We need a hot-swap power supply for the new rack server. Two sit side by side and share the load, and a technician has to pull one from the hot aisle, by hand and without tools, while the server runs. It makes 750 W at 12 V from 100-240 V mains, on the C13 cords customers already have, so a C14 inlet rated 10 A. Volume is 200,000 a year, and I'd like the factory cost near $45.

The server side is frozen. The bay is 86.5 mm wide and 40.5 mm high inside. The connector's face is 205 mm behind the bay's mouth. It takes a 1.6 mm card, 81 mm wide and 9 to 11 mm deep, centred 34.2 mm above the bay's floor and starting 3 mm from the left wall. The left wall also has a locking slot, 18 mm high, 12 mm long and centred 20 mm up, with its front edge 5 mm behind the mouth; the lock must reach at least 2 mm into it. The case has to touch the bay electrically however it sits. Air comes from the connector end at up to 40 °C and leaves at the aisle, at most 20 K warmer; the server won't blow it through for you.

Keep it under 1.3 kg and within 45 mm in front of the bay, cord aside. Releasing it should take less than 20 N from a thumb, and it must not come out while the cord is plugged in. People will yank it with the lock still engaged, so it has to stand a 150 N pull. The cord mustn't drop out by accident, and the unit's state must show from the aisle. It should ride through a 10 ms gap in the mains, and it has to pass IEC 62368-1.

# The design

**What the bay leaves me**

The bay sets the section. I make the case 86 x 40 mm and 204 mm long, which leaves 0.5 mm of play each way, so every screw, rivet and stud in the sliding faces has to end flush.

At 87% efficiency, my budget figure, 750 W out means 862 W in and 112 W of heat. At 100 V that is 8.6 A, inside the inlet's 10 A. For a 15 K rise in 40 °C air I need 112 / (1.13 x 1005 x 15) = 6.6 l/s.

**A board that hangs**

The card's centre is only 5.8 mm below the top of the case. If the board lay on the floor, a riser would have to carry 62.5 A up about 28 mm through another joint. So the main board lies right under the top, its parts pointing down, and its own end is the card edge, 11 mm beyond the case. That makes the top the structural piece. Top, two walls and front are one folded chassis, and the cover is the underside with the rear grille.

Between the board and the floor's insulating film there are 32 mm. The bulk capacitor, 30 mm across and 40 mm long, lies down in that with 2 mm to spare. Five clinched standoffs hold the board 4 mm below the sheet. A ledge and two rubber bumpers hold its right edge.

Both sheet pieces are 1 mm galvanised steel, about 0.42 kg together. Aluminium would save some 0.27 kg, but I have the mass to spend, and steel coil is cheaper and takes tapped collars well. At 200,000 a year both come from progressive dies. That asks for one thickness, a bend radius of 1 mm and reliefs at the corners, and it gives me lips, hooks and countersinks at almost no extra cost.

**Sharing out the front**

The front must hold a fan, an inlet, a grip and a release in 86 mm. Inside the sheet there are only 38 mm of height. A fan to suit would be an odd size, so I cut the sheet away above and below a standard 40 x 28 mm fan and let it fill the full 40 mm. Folded lips locate it. It delivers 28 CFM, or 13.2 l/s, in free air, so I ask for half of that.

The fan leaves 42.5 mm beside it. An inlet lying flat has a 30.5 mm flange; with a 6 mm handle, only 6 mm would be left for a release that also has to move about as far. Upright, the flange is 22 mm wide and everything fits.

The lamp takes the panel's free lower left corner. Between the handle's screws the bar and the strap would hide it from straight ahead, and a plug would from the left. A moulded guide of clear polycarbonate, 4 mm thick, brings its light 30 mm out. It runs 6 mm below the thumb cap, ends 1.5 mm in front of it, and passes 3 mm to the left of a plug 20 mm wide.

The wire guard has two rings and two V-shaped legs, welded. The gap between the rings is 14.7 - 8.3 - 1.4 = 5.0 mm.

**Locking, and not unlocking under load**

A pivoted lever would need a pin, a spring and a bracket. One stamped leaf of 420 stainless, 0.8 mm thick and 16 mm wide, does the same work, riveted inside the left wall. Its two teeth pass through the wall into the bay's slot. They stand out 2.9 mm at rest, and 2.4 mm of that still engages if all the play is on that side.

The front panel stops the leaf 5 mm from its free position. From the first rivet the leaf is 65 mm long to the thumb and 45.5 mm to the panel, so the force there is 6 x 200,000 x 0.68 x 5 / (45.5² x 149.5) = 13 N. The stress beside the rivet hole is 13.2 x 65 / 1.26 = 680 MPa, which asks for hardened steel; I specify 46 HRC.

The leaf's front end is cranked toward the inlet and carries a moulded cap. To free the teeth the cap must move about 6 mm toward the inlet. A plug only 16 mm wide stops it after 3 mm, with the teeth still 1.5 mm out. So the cord itself is the interlock, and it costs nothing.

**The 150 N pull**

The handle is a glass-filled nylon loop, 33 mm high and 36 mm deep. As a simple beam its bar sees 150 x 25.5 / 4 = 956 N·mm on a 32 mm³ section, or 30 MPa, against roughly 100 MPa for this nylon when moist. With the teeth engaged, the pull acts about 4.5 mm off the leaf's middle. At the narrowest place between teeth and rivets, 10.4 mm wide, that gives 675 / 1.11 plus 18, about 630 MPa, against a yield of roughly 1,200 MPa at 46 HRC.

The front panel is the doubtful piece. Beside the inlet, only 7.7 mm of sheet is left across the upper handle screw. If the handle keeps the panel flat between its screws, the strip above bends by 75 x 7.75 / 2 = 290 N·mm, or about 230 MPa, which is close to yield for this steel. A foot folded from the panel's lower edge is screwed to the cover, so that the panel is held at both ends.

**Heat**

Two sinks share one extruded comb profile, with eight fins lying along the airflow. The bridge rectifier has its own 34 mm length. The boost and half-bridge devices, 27 W together, share 57 mm. The output rectifiers, which aren't in the model yet, are to sit on the board's upper side, and a soft pad 13 x 52 mm and 4 mm thick leads their heat into the top: 0.004 / (3 x 0.000676) = 2 K/W.

The grille has 65 holes of 5 x 4.4 mm, 1,420 mm² in all, so air enters at about 4.6 m/s. It stops 2 mm below the board's underside.

**Earth, insulation and mains gaps**

Two stamped springs put four fingers through windows in the top and the right wall. They stand 1.2 mm proud, more than the 0.5 mm of play, and they press the case toward the floor and toward the lock. The inlet's earth wire has its own M4 stud. Die-cut polycarbonate films, 0.4 mm thick, line the top, the walls and the floor.

The bulk capacitor is 470 µF at 400 V and holds 37.6 J. A 10 ms gap takes about 8 J and leaves it near 355 V.

The main board has four layers with heavy copper for the 12 V current. A control board stands upright on a 17-pin header and runs the fan and the lamp. Fan, inlet, lamp, magnetics, semiconductors and fasteners are bought.

**Putting it together**

Standoffs and earth stud are pressed in first, then springs and leaf are riveted. Earth lug, lamp, handle, inlet and thumb cap follow, then the light guide, glued over the lamp's rim and to the panel. The fan drops in through the top's window and is screwed on through the guard. Bumpers and liner go in. The finished board passes the hooks and ledge, slides 4.5 mm forward and is screwed to the standoffs. The cover also slides 4.5 mm forward, into two hooks, and takes three countersunk screws. Labels and the cord strap come last.

**Check against the brief**

- Bay and connector: met; 86 x 40 mm case, 1.6 mm card, 81 mm wide, reaching 10 mm in, centred 34.2 mm up and 3 mm from the left wall once the springs have seated the case.
- Lock engagement: met, 2.4 mm at worst.
- Contact with the bay: met; the fingers are still pressed in 0.7 mm with all the play on their side.
- Reach in front: met, 38.5 mm over the strap, of 45 mm.
- Mass: met, about 1.0 kg of the 1.3 kg allowed.
- Thumb force: 13 N at the stop by calculation; the friction of the teeth on the slot's edge comes on top and is to be tested.
- No removal with the cord in: to be tested with the slimmest plugs. With the bay's play against me, only 1 mm of tooth still holds; if that slips, the cap must reach further toward the inlet.
- 150 N pull: handle and leaf hold by calculation; the front panel has next to no margin, and needs a backing plate behind its upper handle screw before it is tested.
- 750 W from 100-240 V, and a 20 K rise: to be tested. The fan has twice the flow in free air, but I don't know the pressure drop. At 100 V, full load and 40 °C I estimate junctions up to 124 °C.
- 10 ms gap: to be tested.
- IEC 62368-1: to be tested.
- Swap without tools: met, by thumb cap and handle. By hand: open, because of the grip (below). Sharing the load, and a swap while the server runs: to be tested.
- Cord retention: not shown. The 100 mm strap ties the cord to the handle by friction alone; its length round the thickest cord and its hold on the thinnest have to be tested.
- Visible state: met from straight ahead and from the left, where nothing on the unit stands before the guide's end. From the right the plug and the handle can hide it, so that view has to be tried with a plug in. How the guide takes a knock from the side is to be tested too.
- $45: not costed. Die-stamped steel, the one-piece latch leaf, a catalogue fan and one sink profile serve it.

The grip is not settled. The handle's opening is 18 mm high, barely a finger's breadth, and the strap takes about 10 mm of its 30 mm depth. It has to be tried with large and gloved hands; if it pinches, the handle's legs must get slimmer or the strap must leave the bar.

design.py (build123d, millimetres) builds the pieces and their assembly, and ends with product, the parts list, where each made piece names the folder of its shop programs. Its other words: bodies: what moves as one, the first standing still; joins: how the copies of a body hold; joints: a tree, each at 0 in the pose drawn; stops: copies that meet at the end of a range; cables: drawn only; order: each copy with the way it comes from, and how far; show: about six seconds of the product at work; part_of: the larger machine; in_place: wound, tied or threaded where it sits; limbs: a latch, tab or flap that bends as part of its piece; yearly: how many are made in a year; spec: the ratings, loads, sizes and flows of such a product; tools: tool points with their payload. Part 1 of 2:

FILE: design.py
"""750 W hot-swap server power supply. x runs from the handle to the card edge; the board hangs from the chassis' top."""
from math import copysign, cos, radians, sqrt, tan

from build123d import *


L, W, H = 204, 86, 40
T, R = 1, 1                                   # sheet, inside bend radius
BEND = T + R
M3, M3_CLEAR, M3_SINK = 3, 3.2, 4.6           # thread, clearance hole, countersink of a small flat head
COLLAR_H = 1.1
# Fan seat: 40 mm fan, holes on a 32 mm square
FAN, FAN_DEEP, FAN_PITCH, FAN_Y = 40, 28, 32, 23.5
FAN_SCREWS = [(FAN_Y + a * FAN_PITCH / 2, H / 2 + b * FAN_PITCH / 2) for a in (-1, 1) for b in (-1, 1)]
FAN_HOLE, FAN_PILOT, LUG, FAN_SCREW = 4.8, 3.4, 8, (4.2, 11, 6.8, 2.7)
FAN_PLAY = 0.4
WINDOW_Y0, WINDOW_Y1, WINDOW_X = FAN_Y - FAN / 2 - FAN_PLAY, FAN_Y + FAN / 2 + FAN_PLAY, T + FAN_DEEP + 2 * FAN_PLAY + BEND
SIDE_LIP, REAR_LIP, LIP_DROP = (10, 21), (5.5, 42), 4.5
PANEL_Y0, PANEL_Y1, FLANGE_Y = 44.5, W - T - 0.2, 4.7
FOOT_Y, FOOT_X, FOOT_SCREW = (46, 62), 11, (6.5, 57.5)      # the front's foot on the cover
# Inlet: IEC 60320 C14
INLET_Y, INLET_Z = 65.3, 21
INLET_FLANGE, INLET_BODY, INLET_CUT = (22, 30.5, 4), (19.6, 27, 15), (19.8, 27.2)
RECESS, RECESS_CHAMFER = (16.3, 24.25, 17), 4.5
PIN_PITCH, EARTH_OFF, PIN_LONG, EARTH_LONG, TERMINAL = 14, 4, 12, 15, 7
INLET_PINS = [(EARTH_OFF / 2, PIN_PITCH / 2), (EARTH_OFF / 2, -PIN_PITCH / 2), (-EARTH_OFF / 2, 0)]      # live, neutral, earth
# Clinch standoffs and the earth stud
STANDOFF_HOLE, STANDOFF_H = 4.2, 5
MID_STANDOFFS = [(153.5, 52.5), (88.3, 52)]                 # under the label
STANDOFFS = [(12, 79), (198.5, 50), (196, 5.5), *MID_STANDOFFS]
BUMPER_D, BUMPERS = 6, [(42, 8), (129, 20.5)]               # keep the board's near edge off the top
EARTH_AT, M4, M4_CLEAR = (6, 66), 4, 4.3
EARTH_RING, LUG_T, LOCK_T, WAVE_T = 8, 0.8, 0.5, 0.5        # ring terminal, toothed and wave washers
SLOT_X, FRONT_SLOT_Y = (192, 200), (62.5, 69.5)             # reliefs in the bends
LEDGE_X, LEDGE_W, LEDGE_REACH, LEDGE_WINDOW = 38, 3.5, 3.6, (30.4, 36.2)
END_LIP, END_GAP = 3.5, (45, 55)                            # over the card edge, parted at the standoff
# Earthing springs
SPRING_T, FINGER_W, FINGER_PITCH, FINGER_R, FINGER_ANGLE, FINGER_WINDOW = 0.3, 4.6, 11.2, 8.5, 28, (14.5, 7)
CROWN_X, CROWN_OUT, FINGER_TIP = -1, 1.2, 4.6               # pressed flush, a tip sinks 1.6 and stays above the liner
EYELET_X, EYELET_PITCH, EYELET_D, EYELET_HOLE, EYELET_SINK = 23, 12, 4, 4.2, 5
SPRING_PLANES = [Plane((44.5, 41, H - T)), Plane((21.3, T, 18.5), x_dir=(1, 0, 0), z_dir=(0, -1, 0))]
# Latch
LEAF_T, LEAF_R, LEAF_H, LEAF_Z, JOGGLE, JOGGLE_ANGLE = 0.8, 1.2, 16, 20, 1, 20
LEAF_ROOT, LEAF_END, LEAF_RIVETS = 38, 60, (46, 55)
ARM_Y = W - T - JOGGLE - LEAF_T / 2
CRANK_X, TONGUE_Y, TONGUE_H, TONGUE_END, RIB = -7, 79, 8, -25, (9, 1.2, 1.2)
BARB_X, BARB_LONG, BARB = (-21, -15), 2, 0.15               # bite into the cap
TOOTH_X, TOOTH_RAMP, TOOTH_HEEL, TOOTH_OUT, PRELOAD = 5, 16, 19, 3.4, 0.3
TOOTH_SLOT = (TOOTH_X - 1.5, TOOTH_RAMP + 0.5)              # the teeth swing toward the front as they sink
LATCH_TRAVEL = 5                                            # at the front panel
NOTCH_Y = ARM_Y - LEAF_T / 2 - LATCH_TRAVEL
CAP_X0, CAP_X1, CAP_H, CAP_IN, CAP_OUT, CAP_PAD = -28.5, -9.5, 12.5, 1.7, 3.2, 4.3
CAP_LEAD = (3, 1.5)                                         # a thick plug pushes the cap aside
RIB_X = (TONGUE_END + CAP_X1) / 2
# Handle, lamp and strap
HANDLE_Y, HANDLE_Z, HANDLE_W, HANDLE_H, HANDLE_OUT = 50, 19, 6, 33, 36
LEG_H, BAR, HANDLE_CHAMFER, HANDLE_PILOT, PILOT_DEEP, HANDLE_WALL = 7.5, 6, 6.5, 2.3, 10, 2
HANDLE_SCREWS = [HANDLE_Z + s * (HANDLE_H - LEG_H) / 2 for s in (-1, 1)]
LAMP_D, LAMP_Y, LAMP_Z, STRAP_W, STRAP_T = 5, 80.6, 5.5, 14, 1.2
GUIDE_D, GUIDE_FOOT, GUIDE_LONG = 4, 7.6, 1.5 - CAP_X0      # the light guide ends in front of the thumb cap
LABEL_T = 0.1
# Fan guard
WIRE, RING_R, LEG_LIFT, APEX_R, EYE_R, KINK_R = 1.4, (14.7, 8.3), 3, 4.8, 3, 2.1
# Cover
SIDE_PLAY, NEAR_LIP, FAR_LIP, COVER_SLIDE = 0.3, 9, 11.5, 4.5
HOOK_X, HOOK_W, HOOK_Z, HOOK_LEG, HOOK_FLARE = (58, 190.5), 5, 2.4, 2.5, 10     # open hems that take the near lip
HOOK_R, HOOK_REACH, HOOK_ROOF = T / 2 + SIDE_PLAY, 4.5, 2.1
PIP_X, PIP_Z, PIP_D = (91, 124, 157), 6, 1.8                # the near lip touches the wall between the hooks
FLOOR_TAB, KEY_PLAY = (39, 45), 0.2                         # the floor's tab, in a notch of the near wall
COVER_SCREWS, COVER_SCREW_Z, KEY_Z, KEY_H = (90, 175), 7.2, 21.5, 3
VENT, VENT_WEB, VENTS, EDGE_GAP = (5, 4.4), 1, (13, 5), 2   # the grille ends well under the 12 V copper
PCB_T, PCB_X0, PCB_X1, PCB_Y0, PCB_Y1, PCB_ARM, BEVEL = 1.6, 32, 215, 2, 83, (7.5, 75.5), (1.1, 20)
PCB_Z = H - STANDOFF_H - PCB_T                              # the face that carries the parts
BOARD_SLIDE = 4.5                                           # it goes in past hooks and ledge, then forward onto the ledge
FILM, LINER_Z, LINER_X, FLAP_X, FLAP_Z = 0.4, 38, 190, 70, 12
GAP_PAD_AT, GAP_PAD = (170, 33), (13, 52)                   # from the rectifiers to the top
# Heat sinks and power parts
SINK_Y, SINK_WEB, FIN_T, FIN_PITCH, FIN_LONG, FINS, SINK_PIN, PAD_T = 21, 4.5, 1, 3.5, 11, 8, 2, 0.5
SINK_H, SINK_PIN_HOLE, SINK_PIN_DEEP, LAST_FIN, TAP_DEEP = FINS * FIN_PITCH + FIN_T, 1.9, 6, 9.5, SINK_WEB + 1
BRIDGE_X, BRIDGE_SINK, BRIDGE_HOLE, BRIDGE_T = 49.5, 34, FIN_T / 2 + 4.5 * FIN_PITCH, 4.4
SWITCH_X, SWITCH_SINK, SWITCH_HOLE, TAB_T, TO247_T = 97.5, 57, FIN_T / 2 + 5.5 * FIN_PITCH, 2.6, 5
SWITCHES = [-20, -6, 7, 21]                                 # boost MOSFET, boost diode, half bridge
SINK_GAP = SWITCH_X - SWITCH_SINK / 2 - BRIDGE_X - BRIDGE_SINK / 2
CARD_X, CARD_Y, CARD_L, CARD_H, HEADER_PITCH, HEADER_LEG = 177, 78, 46, 29, 2.54, 4
HEADER_NETS = "ENABLE AUX GND TACH PWM AMPS SENSE1 SENSE2 HOT ACOK PWROK ALERT KILL ADDR PSON SCL SDA"
HEADER_PINS = len(HEADER_NETS.split())
HEADER = [(k - (HEADER_PINS - 1) / 2) * HEADER_PITCH for k in range(HEADER_PINS)]
LEAD_OUT, LEAD_PLAY = 1.5, 0.3
PARTS = {  # piece: lead diameter, leads about its origin, places on the board
    "Bridge": (1.1, [(x, 3) for x in (-12.5, -2.5, 5, 12.5)], [(BRIDGE_X, SINK_Y)]),      # GBJ with its back on the sink: + ~ ~ -
    "Boost MOSFET": (1.3, [(-5.45, 2.6), (0, 2.6), (5.45, 2.6)], [(SWITCH_X + SWITCHES[0], SINK_Y + PAD_T)]),
    "MOSFET": (0.9, [(-2.54, 2.6), (0, 6.6), (2.54, 2.6)], [(SWITCH_X + x, SINK_Y + PAD_T) for x in SWITCHES[2:]]),
    "Boost diode": (0.9, [(-2.54, 2.6), (2.54, 2.6)], [(SWITCH_X + SWITCHES[1], SINK_Y + PAD_T)]),
    "Thermistor": (0.5, [(0, -1.25), (0, 1.25)], [(BRIDGE_X + (BRIDGE_SINK + SINK_GAP) / 2, SINK_Y - SINK_WEB / 2)]),
    "Filter choke": (1.1, [(-5, 7.5), (5, 7.5), (5, -7.5), (-5, -7.5)], [(69, 70), (57, 47)]),
    "Boost choke": (1.1, [(-8, -5), (8, -5)], [(82, 39)]),
    "Bulk capacitor": (1.1, [(0, -5), (0, 5)], [(89, 66)]),
    "Resonant choke": (1.1, [(0, -5), (0, 5)], [(118, 39)]),
    "Transformer": (2.2, [(-15, 6), (-15, -6), *[(15, y + s) for y in (-12, 0, 12) for s in (-2, 2)]], [(145, 33)]),
    "Standby transformer": (0.7, [(-7, -5), (-7, 5), (7, -4), (7, 4)], [(141, 60)]),
    "Pin header": (0.7, [(x, -HEADER_LEG) for x in HEADER], [(CARD_X, CARD_Y)]),
    "Sink pin": (SINK_PIN, [(0, 0)], [(x + s * long / 4, SINK_Y - SINK_WEB / 2) for x, long in ((BRIDGE_X, BRIDGE_SINK), (SWITCH_X, SWITCH_SINK)) for s in (-1, 1)]),
}
MAINS_PLUG, MAINS_PITCH, MAINS_PLUG_H, FAN_PLUG = (37.5, 65), 7.92, 16.5, (168, 66)     # JST VH and PH
LAMP_PLUG, PLUG_H = (9, 25), 7                              # on the control board
BELOW, ABOVE = (Align.CENTER, Align.CENTER, Align.MAX), (Align.CENTER, Align.CENTER, Align.MIN)
SIDE = Plane.XZ                                             # sketches in x and z; offset(-y) lies at y


def block(x0, x1, y0, y1, z0, z1):
    return Solid.make_box(x1 - x0, y1 - y0, z1 - z0, Plane((x0, y0, z0)))


def strip(plane, points, width, t=T, r=R):
    """Sheet of thickness t, bent along the middle line 'points' with inside radius r (one, or one a corner)."""
    points = [Vector(p) for p in points]
    lefts = [Vector(0, 0, 1).cross(b - a).normalized() for a, b in zip(points, points[1:])]
    mitres = [(a + b) * (t / 2 / (1 + a.dot(b))) for a, b in zip([lefts[0], *lefts], [*lefts, lefts[-1]])]
    with BuildPart(mode=Mode.PRIVATE) as bent:
        with BuildSketch(plane) as section:
            Polygon(*[p - m for p, m in zip(points, mitres)], *[p + m for p, m in zip(points, mitres)][::-1], align=None)
            for k in range(1, len(points) - 1):
                inward, inside = mitres[k] * copysign(1, lefts[k - 1].cross(lefts[k]).Z), r[k - 1] if isinstance(r, list) else r
                fillet(section.vertices().sort_by_distance(points[k] + inward)[0], inside)
                fillet(section.vertices().sort_by_distance(points[k] - inward)[0], inside + t)
        extrude(amount=width, dir=plane.z_dir)
    return bent.part


def collar(at, way):
    """A drawn collar, tapped M3, on the sheet's inner face."""
    with Locations(Plane(at, z_dir=way)):
        Cylinder((M3 + T) / 2, COLLAR_H, align=ABOVE)
        Cylinder(M3 / 2, 2 * COLLAR_H, mode=Mode.SUBTRACT)


def countersink(at, way, hole, top):
    """A coined countersink; 'way' points out of the sheet."""
    with Locations(Plane(at, z_dir=way)):
        CounterSinkHole(hole / 2, top / 2, T, 90)


EYELETS = [p.location * Pos(EYELET_X, s * EYELET_PITCH / 2, T) for p in SPRING_PLANES for s in (-1, 1)]
PIPS = [(x, T + SIDE_PLAY, PIP_Z) for x in PIP_X]
CHASSIS_SINKS = [*[(tuple(e.position), tuple(Plane(e).z_dir), EYELET_HOLE, EYELET_SINK) for e in EYELETS],
                 *[((x, W, LEAF_Z), (0, 1, 0), EYELET_HOLE, EYELET_SINK) for x in LEAF_RIVETS],
                 *[((x, W, COVER_SCREW_Z), (0, 1, 0), M3_CLEAR, M3_SINK) for x in COVER_SCREWS]]


def make_chassis():
    mid, top, under = T / 2, H - T / 2, H - BEND - T
    lip_y, lug_y0, lug_y1 = WINDOW_Y1 + BEND, FAN_Y - FAN_PITCH / 2 + 5, FAN_Y + FAN_PITCH / 2 - 4
    with BuildPart() as chassis:
        add(strip(Plane.YZ, [(mid, 0), (mid, top), (W - mid, top), (W - mid, 0)], L))
        add([block(0, WINDOW_X, WINDOW_Y0, WINDOW_Y1, under, H), block(0, SIDE_LIP[1] + T, WINDOW_Y1, lip_y, under, H),   # fan window
             block(0, BEND, lip_y, W - BEND, under, H), block(0, BEND + T / 2, W - BEND - T, W - BEND, under, H),
             block(0, BEND, 0, T, 0, under), block(0, BEND + T / 2, 0, T, under, H - BEND)], mode=Mode.SUBTRACT)
        # Lips that locate the fan
        add(strip(Plane.YZ.offset(SIDE_LIP[0]), [(lip_y + T, top), (WINDOW_Y1 + mid, top), (WINDOW_Y1 + mid, H - LIP_DROP)], SIDE_LIP[1] - SIDE_LIP[0]))
        add(strip(SIDE.offset(-REAR_LIP[1]), [(WINDOW_X + T, top), (WINDOW_X - BEND + mid, top), (WINDOW_X - BEND + mid, H - LIP_DROP)], REAR_LIP[1] - REAR_LIP[0]))
        # Front panel with its foot, and the near wall's flange; each has two lugs for the fan
        add(strip(SIDE.offset(BEND + T - W), [(BEND + T, top), (mid, top), (mid, under)], W - BEND - T - lip_y))
        add(strip(Plane.XY, [(BEND + T, mid), (mid, mid), (mid, BEND + T)], under))
        with BuildSketch(Plane.YZ) as front:
            Polygon((lug_y1, 0), (PANEL_Y1, 0), (PANEL_Y1, under), (WINDOW_Y1 - 0.7, under), (WINDOW_Y1 - 0.7, H), (lug_y1, H), (lug_y1, H - LUG),
                    (PANEL_Y0, H - LUG), (PANEL_Y0, LUG), (lug_y1, LUG), align=None)
            Polygon((BEND, 0), (lug_y0, 0), (lug_y0, LUG), (FLANGE_Y, LUG), (FLANGE_Y, H - LUG), (lug_y0, H - LUG), (lug_y0, H), (FLANGE_Y, H),
                    (FLANGE_Y, under), (BEND, under), align=None)
            fillet([v for v in front.vertices() if v.X in (lug_y0, lug_y1)], 2)
            fillet([v for v in front.vertices() if v.X in (FLANGE_Y, PANEL_Y0) and v.Y in (LUG, H - LUG)], 1.5)
            with Locations(FAN_SCREWS):
                Circle(FAN_HOLE / 2, mode=Mode.SUBTRACT)
            with Locations([(HANDLE_Y, z) for z in HANDLE_SCREWS]):
                Circle(M3_CLEAR / 2, mode=Mode.SUBTRACT)
            with Locations((LAMP_Y, LAMP_Z)):
                Circle(LAMP_D / 2, mode=Mode.SUBTRACT)
            with Locations((HANDLE_Y, HANDLE_Z + HANDLE_H / 2 + 0.3)):
                SlotOverall(3.5, 1.2, mode=Mode.SUBTRACT)
            with Locations((INLET_Y, INLET_Z)):
                RectangleRounded(*INLET_CUT, 0.5, mode=Mode.SUBTRACT)
            with Locations((W, LEAF_Z)):
                RectangleRounded(2 * (W - NOTCH_Y), LEAF_H + 1.2, 0.5, mode=Mode.SUBTRACT)
        extrude(amount=T)
        add(block(0, T, FOOT_Y[0] - T, FOOT_Y[1] + T, 0, T + BEND), mode=Mode.SUBTRACT)
        add(strip(SIDE.offset(-FOOT_Y[1]), [(mid, T + BEND + mid), (mid, T + mid), (FOOT_X, T + mid)], FOOT_Y[1] - FOOT_Y[0]))
        collar((*FOOT_SCREW, 2 * T), (0, 0, 1))
        # Lips over the card edge
        for y0, y1 in ((BEND + T, END_GAP[0]), (END_GAP[1], W - BEND - T)):
            add([block(L - BEND, L, y0, y1, under, H), *[block(L - BEND - T / 2, L, y, y + T, under, H) for y in (y0 - T, y1)]], mode=Mode.SUBTRACT)
            add(strip(SIDE.offset(-y1), [(L - BEND - T, top), (L - mid, top), (L - mid, H - END_LIP)], y1 - y0))
        # Ledge under the board's near corner
        add(block(LEDGE_X - LEDGE_W / 2 - T, LEDGE_X + LEDGE_W / 2 + T, 0, T, *LEDGE_WINDOW), mode=Mode.SUBTRACT)
        add(strip(Plane.YZ.offset(LEDGE_X - LEDGE_W / 2), [(mid, LEDGE_WINDOW[0]), (mid, PCB_Z - mid), (LEDGE_REACH, PCB_Z - mid)], LEDGE_W))
        # Reliefs in the bends, notches for the cover's keys and tab, slots for the latch teeth
        add([block(*SLOT_X, 0, BEND, under, H), block(*SLOT_X, W - BEND, W, under, H), block(0, BEND, *FRONT_SLOT_Y, H - 2 * BEND, H),
             block(L - T, L, 0, W, KEY_Z - KEY_H / 2 - KEY_PLAY, KEY_Z + KEY_H / 2 + KEY_PLAY),
             block(FLOOR_TAB[0] - 0.5, FLOOR_TAB[1] + COVER_SLIDE + 0.5, 0, T, 0, T + KEY_PLAY)], mode=Mode.SUBTRACT)
        with BuildSketch(SIDE.offset(-W)):
            with Locations([(sum(TOOTH_SLOT) / 2, LEAF_Z + s * (LEAF_H - LEAF_T) / 2) for s in (-1, 1)]):
                RectangleRounded(TOOTH_SLOT[1] - TOOTH_SLOT[0], 2, 0.5)
        extrude(amount=T, mode=Mode.SUBTRACT)
        with BuildSketch(*SPRING_PLANES):
            with GridLocations(0, FINGER_PITCH, 1, 2):
                RectangleRounded(*FINGER_WINDOW, 0.5)
        extrude(amount=T, mode=Mode.SUBTRACT)
        with Locations([(x, y, H) for x, y in STANDOFFS]):
            Hole(STANDOFF_HOLE / 2, T)
        with Locations((*EARTH_AT, H)):
            Hole(M4 / 2, T)
        for sink in CHASSIS_SINKS:
            countersink(*sink)
        for x in HOOK_X:                                    # hooks between two reliefs
            add([block(x - HOOK_W / 2, x + HOOK_W / 2, 0, T, 0, HOOK_Z),
                 *[block(a, a + T, 0, T, 0, HOOK_Z + T / 2) for a in (x - HOOK_W / 2 - T, x + HOOK_W / 2)]], mode=Mode.SUBTRACT)
            with BuildSketch(Plane.YZ.offset(x)):
                with BuildLine():
                    hem = CenterArc((T + HOOK_R, HOOK_Z), HOOK_R + mid, 180, 180 - HOOK_FLARE)
                    PolarLine(hem @ 1, HOOK_LEG, 90 - HOOK_FLARE)
                trace(line_width=T)
            extrude(amount=HOOK_W / 2, both=True)
    return chassis.part


def make_cover():
    mid, y0, y1, lip_end, head = T / 2, T + SIDE_PLAY, W - T, L - BEND - T, PCB_Z - EDGE_GAP
    with BuildPart() as cover:
        add(strip(Plane.YZ.offset(PCB_X0), [(y0 + mid, NEAR_LIP), (y0 + mid, mid), (y1 - mid, mid), (y1 - mid, FAR_LIP)], lip_end - PCB_X0))
        add([block(T + 0.2, PCB_X0, WINDOW_Y1, y1 - BEND, 0, T), block(WINDOW_X - BEND, PCB_X0, y0 + BEND, WINDOW_Y1, 0, T)])
        add(strip(SIDE.offset(BEND - y1), [(lip_end, mid), (L - mid, mid), (L - mid, head)], y1 - y0 - 2 * BEND))
        add([block(L - T, L, y0, y1, NEAR_LIP, head), block(L - T, L, 0, W, KEY_Z - KEY_H / 2, KEY_Z + KEY_H / 2)])
        with BuildSketch(Plane.YZ.offset(L)):               # grille
            with Locations((W / 2, (BEND + head) / 2)), GridLocations(VENT[0] + VENT_WEB, VENT[1] + VENT_WEB, *VENTS):
                RectangleRounded(*VENT, 0.5)
        extrude(amount=-T, mode=Mode.SUBTRACT)
        gap = HOOK_W / 2 + 0.5
        for x in HOOK_X:                                    # the lip goes up past each hook, then forward into it, by a ramp
            entry = x - COVER_SLIDE
            add(block(entry - gap, x + gap, y0, HOOK_REACH, 0, HOOK_ROOF), mode=Mode.SUBTRACT)
            with BuildSketch(SIDE):
                Polygon((entry - gap, 0), (entry + gap + 2, 0), (entry + gap + 2, HOOK_ROOF), (entry + gap, HOOK_ROOF + 2), (entry + gap, NEAR_LIP),
                        (entry - gap, NEAR_LIP), align=None)
            extrude(amount=-y0 - T, mode=Mode.SUBTRACT)
        entry = HOOK_X[0] - COVER_SLIDE                     # before the first hook the floor runs on flat, and bears under the wall
        add(block(PCB_X0, entry, y0, y0 + BEND, 0, NEAR_LIP), mode=Mode.SUBTRACT)
        add([block(PCB_X0, entry - gap, y0, y0 + BEND, 0, T), block(*FLOOR_TAB, 0, y0, 0, T)])
        with Locations([Plane((x, y + T, z), z_dir=(0, -1, 0)) for x, y, z in PIPS]):       # half-sheared
            Cylinder(PIP_D / 2, T + SIDE_PLAY, align=ABOVE)
            Cylinder(PIP_D / 2 - 0.05, SIDE_PLAY, align=ABOVE, mode=Mode.SUBTRACT)
        for x in COVER_SCREWS:
            collar((x, y1 - T, COVER_SCREW_Z), (0, -1, 0))
        countersink((*FOOT_SCREW, 0), (0, 0, -1), M3_CLEAR, M3_SINK)
    return cover.part

def make_earthing_spring():
    # Two arched fingers that the bay's wall presses in; their crown across the width is left flat
    z, wide, slope = -SPRING_T / 2, EYELET_PITCH + 7, tan(radians(FINGER_ANGLE))
    apex = T + CROWN_OUT + z + (FINGER_R - z) * (1 / cos(radians(FINGER_ANGLE)) - 1)
    arch = [(EYELET_X + 4, z), (CROWN_X + (apex - z) / slope, z), (CROWN_X, apex), (CROWN_X - FINGER_TIP, apex - FINGER_TIP * slope)]
    with BuildPart() as spring:
        add(strip(SIDE.offset(-wide / 2), arch, wide, SPRING_T, [1.5, FINGER_R]))
        with BuildSketch():
            with Locations((EYELET_X - 0.5, 0)):
                RectangleRounded(9, wide, 1)
            with Locations([(0, s * FINGER_PITCH / 2) for s in (-1, 1)]):
                Rectangle(2 * EYELET_X, FINGER_W)
            with Locations([(EYELET_X, s * EYELET_PITCH / 2) for s in (-1, 1)]):
                Circle(EYELET_HOLE / 2, mode=Mode.SUBTRACT)
        extrude(amount=apex, both=True, mode=Mode.INTERSECT)
    return spring.part

def make_latch_leaf():
    """Unloaded, about the height of its middle. The wall presses the teeth's heels in: fitted, the teeth stand out 2.9 and the cap lies 1 further in."""
    t, foot_y, edge = LEAF_T, W - T - LEAF_T / 2, (LEAF_H - LEAF_T) / 2
    with BuildPart() as leaf:
        add(strip(Plane.XY.offset(-LEAF_H / 2), [(LEAF_END, foot_y), (LEAF_ROOT + JOGGLE / tan(radians(JOGGLE_ANGLE)), foot_y), (LEAF_ROOT, ARM_Y),
                                                  (CRANK_X, ARM_Y), (CRANK_X, TONGUE_Y), (TONGUE_END, TONGUE_Y)], LEAF_H, t, LEAF_R))
        for s in (-1, 1):
            add([block(TONGUE_END, CAP_X1, 0, W, *sorted((s * TONGUE_H / 2, s * LEAF_H))),
                 block(TOOTH_X - 1.2, TOOTH_HEEL + 1.2, 0, W, *sorted((s * (LEAF_H / 2 - LEAF_R - 2 * t), s * LEAF_H)))], mode=Mode.SUBTRACT)
            add(strip(Plane.YZ.offset(TOOTH_X), [(ARM_Y, 0), (ARM_Y, s * edge), (W + TOOTH_OUT, s * edge)], TOOTH_HEEL - TOOTH_X, t, LEAF_R))
        with BuildSketch(SIDE.offset(-TONGUE_Y)):           # barbs
            with Locations([(x, 0) for x in BARB_X]):
                half = TONGUE_H / 2
                Polygon((-BARB_LONG, -half), (0, -half - BARB), (0, half + BARB), (-BARB_LONG, half), align=None)
        extrude(amount=t / 2, both=True)
        with BuildSketch():                                 # lead-in ramp and heel
            Polygon((TOOTH_X + 2, W + TOOTH_OUT), (TOOTH_RAMP, W - T + PRELOAD), (TOOTH_HEEL, W - T + PRELOAD), (TOOTH_HEEL, W + TOOTH_OUT), align=None)
        extrude(amount=LEAF_H, both=True, mode=Mode.SUBTRACT)
        with Locations([Plane((x, W - T, 0), z_dir=(0, 1, 0)) for x in LEAF_RIVETS]):
            Hole(EYELET_HOLE / 2, t)
        for y, mode in ((t / 2, Mode.ADD), (-t / 2, Mode.SUBTRACT)):    # rib that fills the cap's pocket
            with BuildSketch(Plane((RIB_X, TONGUE_Y + y, 0), x_dir=(1, 0, 0), z_dir=(0, 1, 0))):
                RectangleRounded(RIB[0] + 2 * RIB[2], RIB[1] + 2 * RIB[2], 0.5 + RIB[2])
            extrude(amount=RIB[2], taper=45, mode=mode)
    return leaf.part


def cap_pocket():
    return block(TONGUE_END - 0.3, CAP_X1, -LEAF_T / 2, LEAF_T / 2 + RIB[2], 0.04 - TONGUE_H / 2, TONGUE_H / 2 - 0.04)


def make_thumb_cap():
    """About the tongue's middle plane."""
    with BuildPart() as cap:
        with BuildSketch() as plan:
            Polygon((CAP_X0, CAP_LEAD[1] - CAP_IN), (CAP_X0 + CAP_LEAD[0], -CAP_IN), (CAP_X1, -CAP_IN), (CAP_X1, CAP_OUT), (CAP_X1 - 6.5, CAP_OUT),
                    (CAP_X1 - 8.5, CAP_PAD), (CAP_X0 + 2, CAP_PAD - 0.7), (CAP_X0, 2), align=None)
            fillet(plan.vertices(), 1)
        extrude(amount=CAP_H / 2, both=True, taper=1)
        fillet([e for e in cap.edges() if abs(e.center().Z) > CAP_H / 2 - 0.01], 0.6)
        add(cap_pocket(), mode=Mode.SUBTRACT)
    return cap.part


def make_handle():
    """About the middle of its feet."""
    h, c, inner = HANDLE_H / 2, HANDLE_CHAMFER, HANDLE_H / 2 - LEG_H
    with BuildPart() as handle:
        with BuildSketch(SIDE) as loop:
            Polygon((1, -h), (1, -inner), (BAR - HANDLE_OUT, -inner), (BAR - HANDLE_OUT, inner), (1, inner), (1, h), (c - HANDLE_OUT, h), (-HANDLE_OUT, h - c),
                    (-HANDLE_OUT, c - h), (c - HANDLE_OUT, -h), align=None)
            fillet([v for v in loop.vertices() if v.X < 0], 1.8)
        extrude(amount=HANDLE_W / 2, both=True, taper=1)
        chamfer([e for e in handle.edges() if abs(e.center().Y) > HANDLE_W / 2 - 0.01], 0.6)
        split(bisect_by=Plane.YZ, keep=Keep.BOTTOM)
        with BuildSketch(SIDE.offset(-HANDLE_W / 2)) as core:            # cored from the far side
            add(offset(loop.sketch_local, -HANDLE_WALL, mode=Mode.PRIVATE))
            Rectangle(2 * (PILOT_DEEP + HANDLE_WALL), HANDLE_H, mode=Mode.SUBTRACT)
            fillet(core.vertices().group_by(Axis.X)[-1], 1)
        extrude(amount=HANDLE_W - HANDLE_WALL, taper=1, mode=Mode.SUBTRACT)
        with Locations([Plane((0, 0, z - HANDLE_Z), z_dir=(1, 0, 0)) for z in HANDLE_SCREWS]):
            Hole(HANDLE_PILOT / 2, PILOT_DEEP)
    return handle.part


def make_light_guide():
    """Axis z, from the panel's face; its foot fits over the lamp's rim and lens."""
    r, foot = GUIDE_D / 2, GUIDE_FOOT / 2
    with BuildPart() as guide:
        with BuildSketch(SIDE):
            Polygon((0, 2), (2.2, 2), (2.2, 0.6), (3.1, 0.6), (3.1, 0), (foot, 0), (foot, 2.5), (r, 6),
                    (r - 0.2, GUIDE_LONG - 0.6), (r - 0.8, GUIDE_LONG), (0, GUIDE_LONG), align=None)
        revolve()
    return guide.part


def guard_leg_path():
    """A V about the fan's axis (z), cranked down at each end to an eye round a screw."""
    screw, kink = FAN_PITCH / sqrt(2), RING_R[0] + 1.7
    edges, apex = [], Vector(0, 0, LEG_LIFT)
    for s in (1, -1):
        out, aside = Vector(1, s).normalized(), Vector(-1, s).normalized()
        eye = out * screw
        edges.append((ThreePointArc(eye - out * EYE_R, eye + out * EYE_R, eye + aside * EYE_R, mode=Mode.PRIVATE).edge(),
                      [eye + aside * EYE_R, out * (screw - 3.3) + aside * EYE_R, apex + out * kink]))
    (first, a), (last, b) = edges
    return Wire([first, *FilletPolyline(*a, apex, *b[::-1], radius=[KINK_R, KINK_R, APEX_R, KINK_R, KINK_R], mode=Mode.PRIVATE).edges(), last])


def make_guard_leg():
    path = guard_leg_path()
    with BuildPart() as leg:
        with BuildSketch(Plane(path @ 0, z_dir=path % 0)):
            Circle(WIRE / 2)
        sweep(path=path)
    return leg.part


def guard_ring(radius):
    with BuildPart() as ring:
        Torus(radius, WIRE / 2)
    return ring.part


def make_outer_ring():
    return guard_ring(RING_R[0])


def make_inner_ring():
    return guard_ring(RING_R[1])


def board_outline():
    """The near edge is notched to pass the ledge and the hooks."""
    first, half = LEDGE_X + LEDGE_W / 2 + 0.75 - BOARD_SLIDE, HOOK_W / 2 + 1
    edge = [(PCB_X0, HOOK_REACH), (first, HOOK_REACH), (first, PCB_Y0)]
    for x in (x - BOARD_SLIDE for x in HOOK_X):
        edge += [(x - half, PCB_Y0), (x - half, HOOK_REACH), (x + half, HOOK_REACH), (x + half, PCB_Y0)]
    return [*edge, (PCB_X1, PCB_Y0), (PCB_X1, PCB_Y1), (PCB_ARM[0], PCB_Y1), PCB_ARM, (PCB_X0, PCB_ARM[1])]


def make_main_board():
    """Parts side up; it is turned over in the product."""
    with BuildPart() as board:
        with BuildSketch() as plan:
            Polygon(*[(x, -y) for x, y in board_outline()[::-1]], align=None)
            fillet(plan.vertices(), 1)
            with Locations([(x, -y) for x, y in STANDOFFS]):
                Circle(M3_CLEAR / 2, mode=Mode.SUBTRACT)
            for lead, leads, places in PARTS.values():
                with Locations([(x + u, -y - v) for x, y in places for u, v in leads]):
                    Circle((lead + LEAD_PLAY) / 2, mode=Mode.SUBTRACT)
        extrude(amount=PCB_T)
        drop = BEVEL[0] * tan(radians(BEVEL[1]))
        with BuildSketch(SIDE):
            Polygon((PCB_X1 - BEVEL[0], 0), (PCB_X1, 0), (PCB_X1, drop), align=None)
            Polygon((PCB_X1 - BEVEL[0], PCB_T), (PCB_X1, PCB_T - drop), (PCB_X1, PCB_T), align=None)
        extrude(amount=W, mode=Mode.SUBTRACT)
    return board.part


def make_control_board():
    with BuildPart() as card:
        with BuildSketch():
            with Locations((0, -CARD_H / 2)):
                RectangleRounded(CARD_L, CARD_H, 1)
            with Locations([(x, -HEADER_LEG) for x in HEADER]):
                Circle((PARTS["Pin header"][0] + LEAD_PLAY) / 2, mode=Mode.SUBTRACT)
        extrude(amount=PCB_T)
    return card.part


def sink_section():
    """(y, z) of the extruded comb that hangs from the board; its last fin keeps 3 from the cover's hook."""
    # The fins' slight taper and round roots are left out
    points = [(0, -SINK_H), (0, 0), (-SINK_WEB, 0)]
    for k in range(1, FINS + 1):
        z, tip = -k * FIN_PITCH, -SINK_WEB - (FIN_LONG if k < FINS else LAST_FIN)
        points += [(-SINK_WEB, z), (tip, z), (tip, z - FIN_T), (-SINK_WEB, z - FIN_T)]
    return points[:-1]


def sink_pins(long):
    return [(s * long / 4, -SINK_WEB / 2) for s in (-1, 1)]


def heat_sink(long, screws, height):
    with BuildPart() as sink:
        with BuildSketch(Plane.YZ):
            Polygon(*sink_section(), align=None)
        extrude(amount=long / 2, both=True)
        with Locations([Plane((x, 0, -height), z_dir=(0, 1, 0)) for x in screws]):
            Hole(M3 / 2, TAP_DEEP)
        with Locations(sink_pins(long)):
            Hole(SINK_PIN_HOLE / 2, SINK_PIN_DEEP)
    return sink.part


def make_bridge_sink():
    return heat_sink(BRIDGE_SINK, [0], BRIDGE_HOLE)


def make_switch_sink():
    return heat_sink(SWITCH_SINK, SWITCHES, SWITCH_HOLE)


def make_thermal_pad():
    with BuildPart() as pad:
        with BuildSketch():
            with Locations((0, 4)):
                RectangleRounded(SWITCH_SINK, 24, 1)
            with Locations([(x, 0) for x in SWITCHES]):
                Circle(M3_CLEAR / 2, mode=Mode.SUBTRACT)
        extrude(amount=PAD_T)
    return pad.part


def make_gap_pad():
    with BuildPart() as pad:
        with BuildSketch():
            RectangleRounded(*GAP_PAD, 1)
        extrude(amount=STANDOFF_H - T)
    return pad.part


def make_top_liner():
    y0, y1, z, r = T + FILM / 2, W - T - FILM / 2, LINER_Z - FILM / 2, 1
    with BuildPart() as liner:
        add(strip(Plane.YZ.offset(FLAP_X), [(y0, FLAP_Z), (y0, z), (y1, z), (y1, FLAP_Z)], LINER_X - FLAP_X, FILM, r))
        add(block(PCB_X0, FLAP_X, T + FILM + r, W - T - FILM - r, LINER_Z - FILM, LINER_Z))
        with BuildSketch(Plane.XY.offset(LINER_Z)):
            with Locations(*MID_STANDOFFS, *BUMPERS):
                Circle(BUMPER_D / 2 + 0.25)
            with Locations((GAP_PAD_AT[0] + BOARD_SLIDE / 2, GAP_PAD_AT[1])):
                RectangleRounded(GAP_PAD[0] + BOARD_SLIDE + 1, GAP_PAD[1] + 1, 1)
        extrude(amount=-FILM, mode=Mode.SUBTRACT)
    return liner.part


def make_floor_liner():
    with BuildPart() as liner:
        with BuildSketch():
            RectangleRounded(LINER_X - PCB_X0, W - 2 * HOOK_REACH, 2)
        extrude(amount=FILM)
    return liner.part


def label(*corners):
    with BuildPart() as sticker:
        with BuildSketch() as plan:
            Polygon(*corners, align=None)
            fillet(plan.vertices(), 1.2)
        extrude(amount=LABEL_T)
    return sticker.part


def make_rating_label():
    return label((73, 15), (193, 15), (193, 73), (80, 73), (80, 66), (73, 66))


def make_warning_label():
    return label((17.5, 51.5), (33, 60.5), (17.5, 69.5))


# Bought parts; those on the board are drawn as their outlines, with round leads
def make_fan_frame():
    """Axis z, from the outlet face."""
    bore, barrel, flange = 18.6, 19.6, 4.2
    with BuildPart() as frame:
        with BuildSketch():
            RectangleRounded(FAN, FAN, 2)
        extrude(amount=FAN_DEEP)
        with BuildPart(mode=Mode.SUBTRACT):                 # pockets round the barrel, between the corner posts
            with Locations((0, 0, flange)):
                Box(FAN, FAN - 9, FAN_DEEP - 2 * flange, align=ABOVE)
                Box(FAN - 9, FAN, FAN_DEEP - 2 * flange, align=ABOVE)
                Cylinder(barrel, FAN_DEEP, align=ABOVE, mode=Mode.SUBTRACT)
            with Locations((0, 0, FAN_DEEP - flange)):
                Cone(barrel, barrel + 4, 3, align=BELOW, mode=Mode.SUBTRACT)
            with GridLocations(FAN_PITCH, FAN_PITCH, 2, 2):
                Cylinder(3.2, FAN_DEEP, align=ABOVE, mode=Mode.SUBTRACT)
        Hole(bore)
        with GridLocations(FAN_PITCH, FAN_PITCH, 2, 2):
            Hole(FAN_PILOT / 2)
        Cylinder(11, 6, align=ABOVE)                        # motor on four struts
        with PolarLocations(15, 4, 30):
            Box(9, 1.5, 6, align=ABOVE)
    return frame.part


def make_fan_rotor():
    with BuildPart() as rotor:
        with PolarLocations(14, 5):
            Box(12, 0.9, 21, rotation=(42, 0, 0))
        Cylinder(18, 17, mode=Mode.INTERSECT)
        Cylinder(10.5, 19)
        with Locations((0, 0, -9.5)):
            Cylinder(1.5, 1, align=BELOW)
    return rotor.part


def make_inlet():
    """C14, about the middle of its cut-out; the earth side is toward the handle."""
    with BuildPart() as inlet:
        with BuildSketch(Plane.YZ):
            RectangleRounded(*INLET_FLANGE[:2], 0.8)
        extrude(amount=-INLET_FLANGE[2])
        with BuildSketch(Plane.YZ):
            RectangleRounded(*INLET_BODY[:2], 0.8)
        extrude(amount=INLET_BODY[2])
        with BuildSketch():                                 # snap barbs
            Polygon((T, -INLET_BODY[0] / 2 - 0.6), (5, -INLET_BODY[0] / 2), (5, INLET_BODY[0] / 2), (T, INLET_BODY[0] / 2 + 0.6), align=None)
        extrude(amount=3, both=True)
        with BuildSketch(Plane.YZ.offset(-INLET_FLANGE[2])) as recess:
            Rectangle(*RECESS[:2])
            chamfer(recess.vertices().group_by(Axis.X)[0], RECESS_CHAMFER)
            fillet(recess.vertices().group_by(Axis.X)[-1], 2)
        extrude(amount=RECESS[2], mode=Mode.SUBTRACT)
        with Locations([(INLET_BODY[2], y, z) for y, z in INLET_PINS]):
            Box(6, 4, 2, mode=Mode.SUBTRACT)
    return inlet.part


def inlet_pin(long):
    with BuildPart() as pin:
        add(block(RECESS[2] - INLET_FLANGE[2] - long, INLET_BODY[2], -2, 2, -1, 1))
        chamfer(pin.faces().sort_by(Axis.X)[0].edges(), 0.5)
        add(block(INLET_BODY[2], INLET_BODY[2] + TERMINAL, -2, 2, -0.4, 0.4))
    return pin.part


def make_lamp():
    with BuildPart() as lamp:
        with BuildSketch(SIDE):
            Polygon((0, -9), (LAMP_D / 2, -9), (LAMP_D / 2, -4), (LAMP_D / 2 + 0.35, -T), (LAMP_D / 2, -T), (LAMP_D / 2, 0),
                    (3, 0), (3, 0.6), (2, 0.6), (1.4, 1.4), (0, 1.8), align=None)
        revolve()
    return lamp.part


def make_strap():
    """Wound round the handle's bar, its end rolled up inside."""
    t, nose, y, back = STRAP_T, -HANDLE_OUT - STRAP_T / 2, HANDLE_W / 2 + STRAP_T / 2, BAR - HANDLE_OUT
    turns = [(back + 5.5, -1.4), (back + 1, -1.4), (back + 1, 2), (back + 8, 2), (back + 8, -y), (nose, -y), (nose, y), (back, y), (back + 9.5, y + 1.5),
             (back + 9.5, -y - 2.2), (nose - t - 0.1, -y - 1.3), (nose - t - 0.1, y + 1.3), (back, y + 1.3), (back + 6, y + 2.4)]
    return strip(Plane.XY.offset(-STRAP_W / 2), turns, STRAP_W, t, [0.8, 0.8, 2, 2, 1, 1, 3, 3.2, 4.2, 2.4, 2.4, 3])


def eyelet(grip):
    """As set; z = 0 is its flush head."""
    bore, r, head = 1.6, EYELET_D / 2, EYELET_SINK / 2
    with BuildPart() as rivet:
        with BuildSketch(SIDE):
            Polygon((bore, -grip - 0.5), (head, -grip - 0.5), (head + 0.2, -grip), (r, -grip), (r, r - head), (head, 0), (bore, 0), align=None)
        revolve()
    return rivet.part


def screw(d, long, head, high):
    """Pan head with a cross recess; z = 0 is the face that bears."""
    with BuildPart() as pan:
        Cylinder(head / 2, high, align=ABOVE)
        fillet(pan.edges().sort_by(Axis.Z)[-1], high / 2)
        Cylinder(d / 2, long, align=BELOW)
        with Locations((0, 0, high)), PolarLocations(0, 2, 0, 180):
            Box(0.55 * head, 0.25 * d, high, mode=Mode.SUBTRACT)
    return pan.part


def make_flat_screw():
    with BuildPart() as flat:
        Cone(M3 / 2, M3_SINK / 2, (M3_SINK - M3) / 2, align=BELOW)
        Cylinder(M3 / 2, 4, align=BELOW)
        with PolarLocations(0, 2, 0, 180):
            Box(2.4, 0.6, 2, mode=Mode.SUBTRACT)
    return flat.part


def washer(d, bore, thick):  # teeth and waves are drawn flat
    with BuildPart() as ring:
        Cylinder(d / 2, thick, align=ABOVE)
        Hole(bore / 2)
    return ring.part


def make_standoff():
    with BuildPart() as post:
        Cylinder(STANDOFF_HOLE / 2, STANDOFF_H, align=ABOVE)
        Hole(M3 / 2)
    return post.part


def make_bumper():
    with BuildPart() as bumper:
        Cone(BUMPER_D / 2 - 0.5, BUMPER_D / 2, STANDOFF_H - T, align=BELOW)
    return bumper.part


def make_earth_stud():
    with BuildPart() as stud:
        Cylinder(M4 / 2, 5, align=ABOVE)
    return stud.part


def make_earth_nut():
    with BuildPart() as nut:
        with BuildSketch():
            RegularPolygon(3.5, 6, major_radius=False)
            Circle(M4 / 2, mode=Mode.SUBTRACT)
        extrude(amount=2)
    return nut.part


def make_earth_lug():
    with BuildPart() as lug:
        with BuildSketch():
            Circle(EARTH_RING / 2)
            with Locations((6, 0)):
                Rectangle(8, 2)
            Circle(M4_CLEAR / 2, mode=Mode.SUBTRACT)
        extrude(amount=-LUG_T)
        with Locations((9, 0, -1.4)):
            Cylinder(1.5, 5, rotation=(0, 90, 0))
    return lug.part


def leads(name, long):
    """The leads of a part that hangs from the board; z = 0 is the board's face."""
    with Locations([(x, y, PCB_T + LEAD_OUT) for x, y in PARTS[name][1]]):
        Cylinder(PARTS[name][0] / 2, PCB_T + LEAD_OUT + long, align=BELOW)


def make_bridge():
    with BuildPart() as bridge:
        add(block(-15, 15, 0, BRIDGE_T, -BRIDGE_HOLE - 10, 10 - BRIDGE_HOLE))
        with Locations(Plane((0, 0, -BRIDGE_HOLE), z_dir=(0, 1, 0))):
            Hole(M3_CLEAR / 2)
        leads("Bridge", BRIDGE_HOLE - 10)
    return bridge.part


def to220(name):
    with BuildPart() as device:
        add([block(-5, 5, 0, TAB_T, -SWITCH_HOLE - 3.3, -7), block(-5, 5, 0, 4.6, -16, -7)])
        with Locations(Plane((0, 0, -SWITCH_HOLE), z_dir=(0, 1, 0))):
            Hole(M3_CLEAR / 2)
        leads(name, 7)
        if name == "MOSFET":                                # the drain is bent forward, for creepage
            add(block(-0.5, 0.5, 4, 7.1, -7.6, -7))
    return device.part


def make_boost_mosfet():
    """TO-247; its screw hole is insulated."""
    with BuildPart() as device:
        add(block(-8, 8, 0, TO247_T, -SWITCH_HOLE - 6, 15 - SWITCH_HOLE))
        with Locations(Plane((0, 0, -SWITCH_HOLE), z_dir=(0, 1, 0))):
            Hole(M3_CLEAR / 2)
        leads("Boost MOSFET", SWITCH_HOLE - 15)
    return device.part


def make_thermistor():
    """A dipped disc between the ends of the two sinks."""
    with BuildPart() as disc:
        with Locations((0, 0, -12)):
            Cylinder(2, SINK_GAP, rotation=(0, 90, 0))
        leads("Thermistor", 12)
    return disc.part


def ring_choke(name, d, wide, turn):
    with BuildPart() as choke:
        with Locations(Pos(0, 0, -1 - d / 2) * Rot(0, 0, turn) * Rot(90, 0, 0)):
            Cylinder(d / 2, wide)
            Hole(d / 6)
        fillet(choke.edges().filter_by(GeomType.CIRCLE), 3)
        Box(0.85 * d, wide, 2, rotation=(0, 0, turn), align=BELOW)
        leads(name, 1)
    return choke.part


def ferrite(name, long, wide, high):
    """A core round its winding, on a bobbin's base."""
    with BuildPart() as wound:
        Box(long, wide, 2, align=BELOW)
        Box(0.6 * long, wide, high, align=BELOW)
        with Locations((0, 0, -high / 2 - 1)):
            Cylinder(0.45 * min(long, wide), 0.6 * high)
        leads(name, 1)
    return wound.part


def make_bulk_capacitor():
    with BuildPart() as can:
        with Locations(Plane((2, 0, -15), z_dir=(1, 0, 0))):
            Cylinder(15, 40, align=ABOVE)
        fillet(can.edges().filter_by(GeomType.CIRCLE), 1)
        leads("Bulk capacitor", 15)
        add([block(-0.6, 2, y - 0.6, y + 0.6, -16, -15) for _, y in PARTS["Bulk capacitor"][1]])
    return can.part

def make_pin_header():
    with BuildPart() as header:
        leads("Pin header", HEADER_LEG + 0.5)
        with Locations([Plane((x, -HEADER_LEG, -HEADER_LEG), z_dir=(0, 1, 0)) for x in HEADER]):
            Cylinder(PARTS["Pin header"][0] / 2 - 0.03, HEADER_LEG + PCB_T + LEAD_OUT, align=ABOVE)
        with Locations((0, -HEADER_PITCH / 2, -HEADER_LEG)):
            Box(HEADER_PINS * HEADER_PITCH, HEADER_PITCH, HEADER_PITCH)
    return header.part


def make_sink_pin():
    with BuildPart() as pin:
        leads("Sink pin", 5)
    return pin.part


def on_board(name, part):
    return [Pos(x, y, PCB_Z) * part for x, y in PARTS[name][2]]


if __name__ == "__main__":
    to_front, to_rear, to_far, down = Rot(0, -90, 0), Rot(0, 90, 0), Rot(-90, 0, 0), Rot(180, 0, 0)
    fan_axis, guard = Pos(T, FAN_Y, H / 2) * to_rear, Pos(-WIRE / 2, FAN_Y, H / 2) * to_front
    spring, leg, mains_pin, flat_screw, device_screw = make_earthing_spring(), make_guard_leg(), inlet_pin(PIN_LONG), make_flat_screw(), screw(M3, 8, 5.6, 2.4)
    tabs = [Pos(SWITCH_X + x, SINK_Y + PAD_T + (TAB_T if k else TO247_T), PCB_Z - SWITCH_HOLE) * to_far for k, x in enumerate(SWITCHES)]
    earth = Pos(*EARTH_AT, H - T)
    assembly = Compound(children=[
        Pos() * make_chassis(),  # Chassis-1
        Pos() * make_cover(),  # Cover-1
        *[Pos(x, y, H) * down * make_standoff() for x, y in STANDOFFS],  # Standoff
        *[Pos(x, y, H - T) * make_bumper() for x, y in BUMPERS],  # Bumper
        Pos(*EARTH_AT, H) * down * make_earth_stud(),  # Earth stud-1

        *[earth * down * Pos(0, 0, z) * washer(EARTH_RING, M4_CLEAR, LOCK_T) for z in (0, LOCK_T + LUG_T)],  # Earth washer
        earth * Pos(0, 0, -LOCK_T) * make_earth_lug(),  # Earth lug-1
        earth * down * Pos(0, 0, 2 * LOCK_T + LUG_T) * make_earth_nut(),  # Earth nut-1
        *[p.location * spring for p in SPRING_PLANES],  # Earthing spring
        *[place * eyelet(T + SPRING_T) for place in EYELETS],  # Spring rivet
        Pos(0, 0, LEAF_Z) * make_latch_leaf(),  # Latch leaf-1
        *[Pos(x, W, LEAF_Z) * to_far * eyelet(T + LEAF_T) for x in LEAF_RIVETS],  # Leaf rivet
        Pos(0, TONGUE_Y, LEAF_Z) * make_thumb_cap(),  # Thumb cap-1
        Pos(0, HANDLE_Y, HANDLE_Z) * make_handle(),  # Handle-1
        *[Pos(T, HANDLE_Y, z) * to_rear * screw(2.9, 9.5, 5.5, 2.4) for z in HANDLE_SCREWS],  # Handle screw
        Pos(0, HANDLE_Y, HANDLE_Z) * make_strap(),  # Strap-1
        Pos(0, LAMP_Y, LAMP_Z) * to_front * make_lamp(),  # Lamp-1
        Pos(0, LAMP_Y, LAMP_Z) * to_front * make_light_guide(),  # Light guide-1
        Pos(0, INLET_Y, INLET_Z) * make_inlet(),  # Inlet-1
        *[Pos(0, INLET_Y + y, INLET_Z + z) * mains_pin for y, z in INLET_PINS[:2]],  # Inlet pin
        Pos(0, INLET_Y + INLET_PINS[2][0], INLET_Z) * inlet_pin(EARTH_LONG),  # Inlet earth pin-1
        fan_axis * make_fan_frame(),  # Fan-1
        fan_axis * Pos(0, 0, 16.5) * make_fan_rotor(),  # Fan rotor-1
        *[guard * Rot(0, 0, turn) * leg for turn in (90, 270)],  # Guard leg
        guard * Pos(0, 0, LEG_LIFT - WIRE) * make_outer_ring(),  # Outer ring-1
        guard * Pos(0, 0, LEG_LIFT - WIRE) * make_inner_ring(),  # Inner ring-1
        *[Pos(-WIRE, y, z) * to_front * screw(*FAN_SCREW) for y, z in FAN_SCREWS],  # Fan screw
        Pos() * make_top_liner(),  # Top liner-1
        Pos((PCB_X0 + LINER_X) / 2, W / 2, T) * make_floor_liner(),  # Floor liner-1
        Pos(0, 0, PCB_Z + PCB_T) * down * make_main_board(),  # Main board-1
        *[Pos(x, y, PCB_Z) * down * screw(M3, 6, 5.6, 2.4) for x, y in STANDOFFS],  # Board screw
        Pos(CARD_X, CARD_Y + PCB_T, PCB_Z) * Rot(90, 0, 0) * make_control_board(),  # Control board-1
        *on_board("Pin header", make_pin_header()),  # Pin header
        Pos(BRIDGE_X, SINK_Y, PCB_Z) * make_bridge_sink(),  # Bridge sink-1
        Pos(SWITCH_X, SINK_Y, PCB_Z) * make_switch_sink(),  # Switch sink-1
        *on_board("Sink pin", make_sink_pin()),  # Sink pin
        Pos(SWITCH_X, SINK_Y + PAD_T, PCB_Z - SWITCH_HOLE) * Rot(90, 0, 0) * make_thermal_pad(),  # Thermal pad-1
        *on_board("Bridge", make_bridge()),  # Bridge
        *on_board("Boost MOSFET", make_boost_mosfet()),  # Boost MOSFET
        *on_board("MOSFET", to220("MOSFET")),  # MOSFET
        *on_board("Boost diode", to220("Boost diode")),  # Boost diode
        Pos(BRIDGE_X, SINK_Y + BRIDGE_T, PCB_Z - BRIDGE_HOLE) * to_far * device_screw,  # Device screw-1
        *[tab * washer(7, M3_CLEAR, WAVE_T) for tab in tabs],  # Device washer
        *[tab * Pos(0, 0, WAVE_T) * device_screw for tab in tabs[1:]],  # Device screw
        tabs[0] * Pos(0, 0, WAVE_T) * screw(M3, 10, 5.6, 2.4),  # Long device screw-1
        *on_board("Thermistor", make_thermistor()),  # Thermistor
        Pos(*GAP_PAD_AT, PCB_Z + PCB_T) * make_gap_pad(),  # Gap pad-1
        *on_board("Filter choke", ring_choke("Filter choke", 22, 13, 90)),  # Filter choke
        *on_board("Boost choke", ring_choke("Boost choke", 29, 16, 0)),  # Boost choke
        *on_board("Bulk capacitor", make_bulk_capacitor()),  # Bulk capacitor
        *on_board("Resonant choke", ferrite("Resonant choke", 15, 16, 17)),  # Resonant choke
        *on_board("Transformer", ferrite("Transformer", 35, 32, 26)),  # Transformer
        *on_board("Standby transformer", ferrite("Standby transformer", 17, 21, 21)),  # Standby transformer
        Pos(*FOOT_SCREW, 0) * down * flat_screw,  # Cover screw-1
        *[Pos(x, W, COVER_SCREW_Z) * to_far * flat_screw for x in COVER_SCREWS],  # Cover screw
        Pos(0, 0, H) * make_rating_label(),  # Rating label-1
        Pos(0, 0, H) * make_warning_label(),  # Warning label-1
    ])


def copies(name, count):
    return [f"{name}-{k + 1}" for k in range(count)]


def made(name, material, finish, **more):
    return {name: {"folder": name.lower().replace(" ", "_"), "material": material, "finish": finish, **more}}


def unit(name, finish, material, grams, **more):
    return {"bought": name, "finish": finish, "material": material, "grams": grams, **more}


def thread(d, pitch, start, end):
    return [{"male": True, "d": d, "pitch": pitch, "from": [0, 0, -start], "to": [0, 0, -end]}]


def lead(d, finish, *points):
    return {"d": d, "finish": finish, "through": [["case", at, way] for at, way in points]}


GALVANISED, X, Y, Z = "galvanised steel DX51D", (1, 0, 0), (0, 1, 0), (0, 0, 1)
FRONT, NEAR, DOWN = (-1, 0, 0), (0, -1, 0), (0, 0, -1)
FAN_UNIT, INLET_UNIT = "fan 40 x 28 12 V 12 W 28 CFM 650 Pa, four wires", "IEC 60320 C14 snap-in inlet 250 V 10 A"
LARGE_PARTS = ["Filter choke-1", "Filter choke-2", "Boost choke-1", "Bulk capacitor-1", "Resonant choke-1", "Transformer-1", "Standby transformer-1"]
DEVICES = ["Boost MOSFET-1", "Boost diode-1", *copies("MOSFET", 2)]
TAG_X = INLET_BODY[2] + TERMINAL
LATCH_SWING = round(LATCH_TRAVEL / LEAF_ROOT * 57.3, 1)
product = {
    "name": "750 W hot-swap server power supply",
    "yearly": 200000,
    "part_of": "rack server",
    "pieces": {
        **made("Chassis", GALVANISED, "zinc steel"), **made("Cover", GALVANISED, "zinc steel"),
        **made("Earthing spring", "stainless spring steel 301", "chrome", flexible=True),      # bright rolled, not plated
        **made("Latch leaf", "stainless steel 420", "stainless steel", flexible=True),
        **made("Thumb cap", "PC-ABS V0", "#e2601a plastic"), **made("Handle", "PA6-GF30 V0", "black plastic"),
        **made("Light guide", "PC V0", "#e6efe9 plastic"),  # clear, with a matt end
        # The guard is bright nickel
        **made("Guard leg", "mild steel S235", "chrome"), **made("Outer ring", "mild steel S235", "chrome"), **made("Inner ring", "mild steel S235", "chrome"),
        **made("Main board", "FR4", "green plastic"), **made("Control board", "FR4", "green plastic"),
        **made("Bridge sink", "aluminium 6063-T6", "aluminium"), **made("Switch sink", "aluminium 6063-T6", "aluminium"),
        **made("Thermal pad", "silicone", "grey rubber"),   # ceramic-filled, 3 W/mK; the bridge has paste instead
        **made("Gap pad", "silicone", "grey rubber"),       # very soft and tacky on one face, 3 W/mK; the rectifiers sink into it
        **made("Top liner", "PC V0", "black plastic", flexible=True), **made("Floor liner", "PC V0", "black plastic", flexible=True),
        **made("Rating label", "PET", "#ece9d8 plastic"), **made("Warning label", "PET", "#f0cc10 plastic"),
        "Standoff": {"bought": "STANDOFF M3x5"}, "Bumper": {"bought": "FOOT 6x4"},
        "Earth stud": {"bought": "STUD M4x5"}, "Earth nut": {"bought": "ISO4035 M4"},
        "Board screw": {"bought": "ISO7045 M3x6"}, "Device screw": {"bought": "ISO7045 M3x8"},      # all three have a locking patch
        "Long device screw": {"bought": "ISO7045 M3x10"},
        "Earth washer": unit("toothed lock washer DIN 6797 A 4.3", "zinc steel", "steel", 0.1),
        "Device washer": {"bought": "DIN137 M3"}, "Handle screw": {"bought": "TAPPING 2.9x9.5"},
        "Fan screw": unit("thread-forming fan screw 4.2 x 11, small pan head 6.8", "chrome", "steel", 1.3, threads=thread(FAN_SCREW[0], -1.8, 0, FAN_SCREW[1])),
        "Cover screw": unit("countersunk screw M3 x 4, small head 4.6, locking patch", "zinc steel", "steel", 0.3, threads=thread(M3, 0.5, 0.9, 4)),
        "Spring rivet": unit("countersunk tubular rivet 4 x 3", "zinc steel", "steel", 0.1, set=True),
        "Leaf rivet": unit("countersunk tubular rivet 4 x 3.5", "zinc steel", "steel", 0.1, set=True),
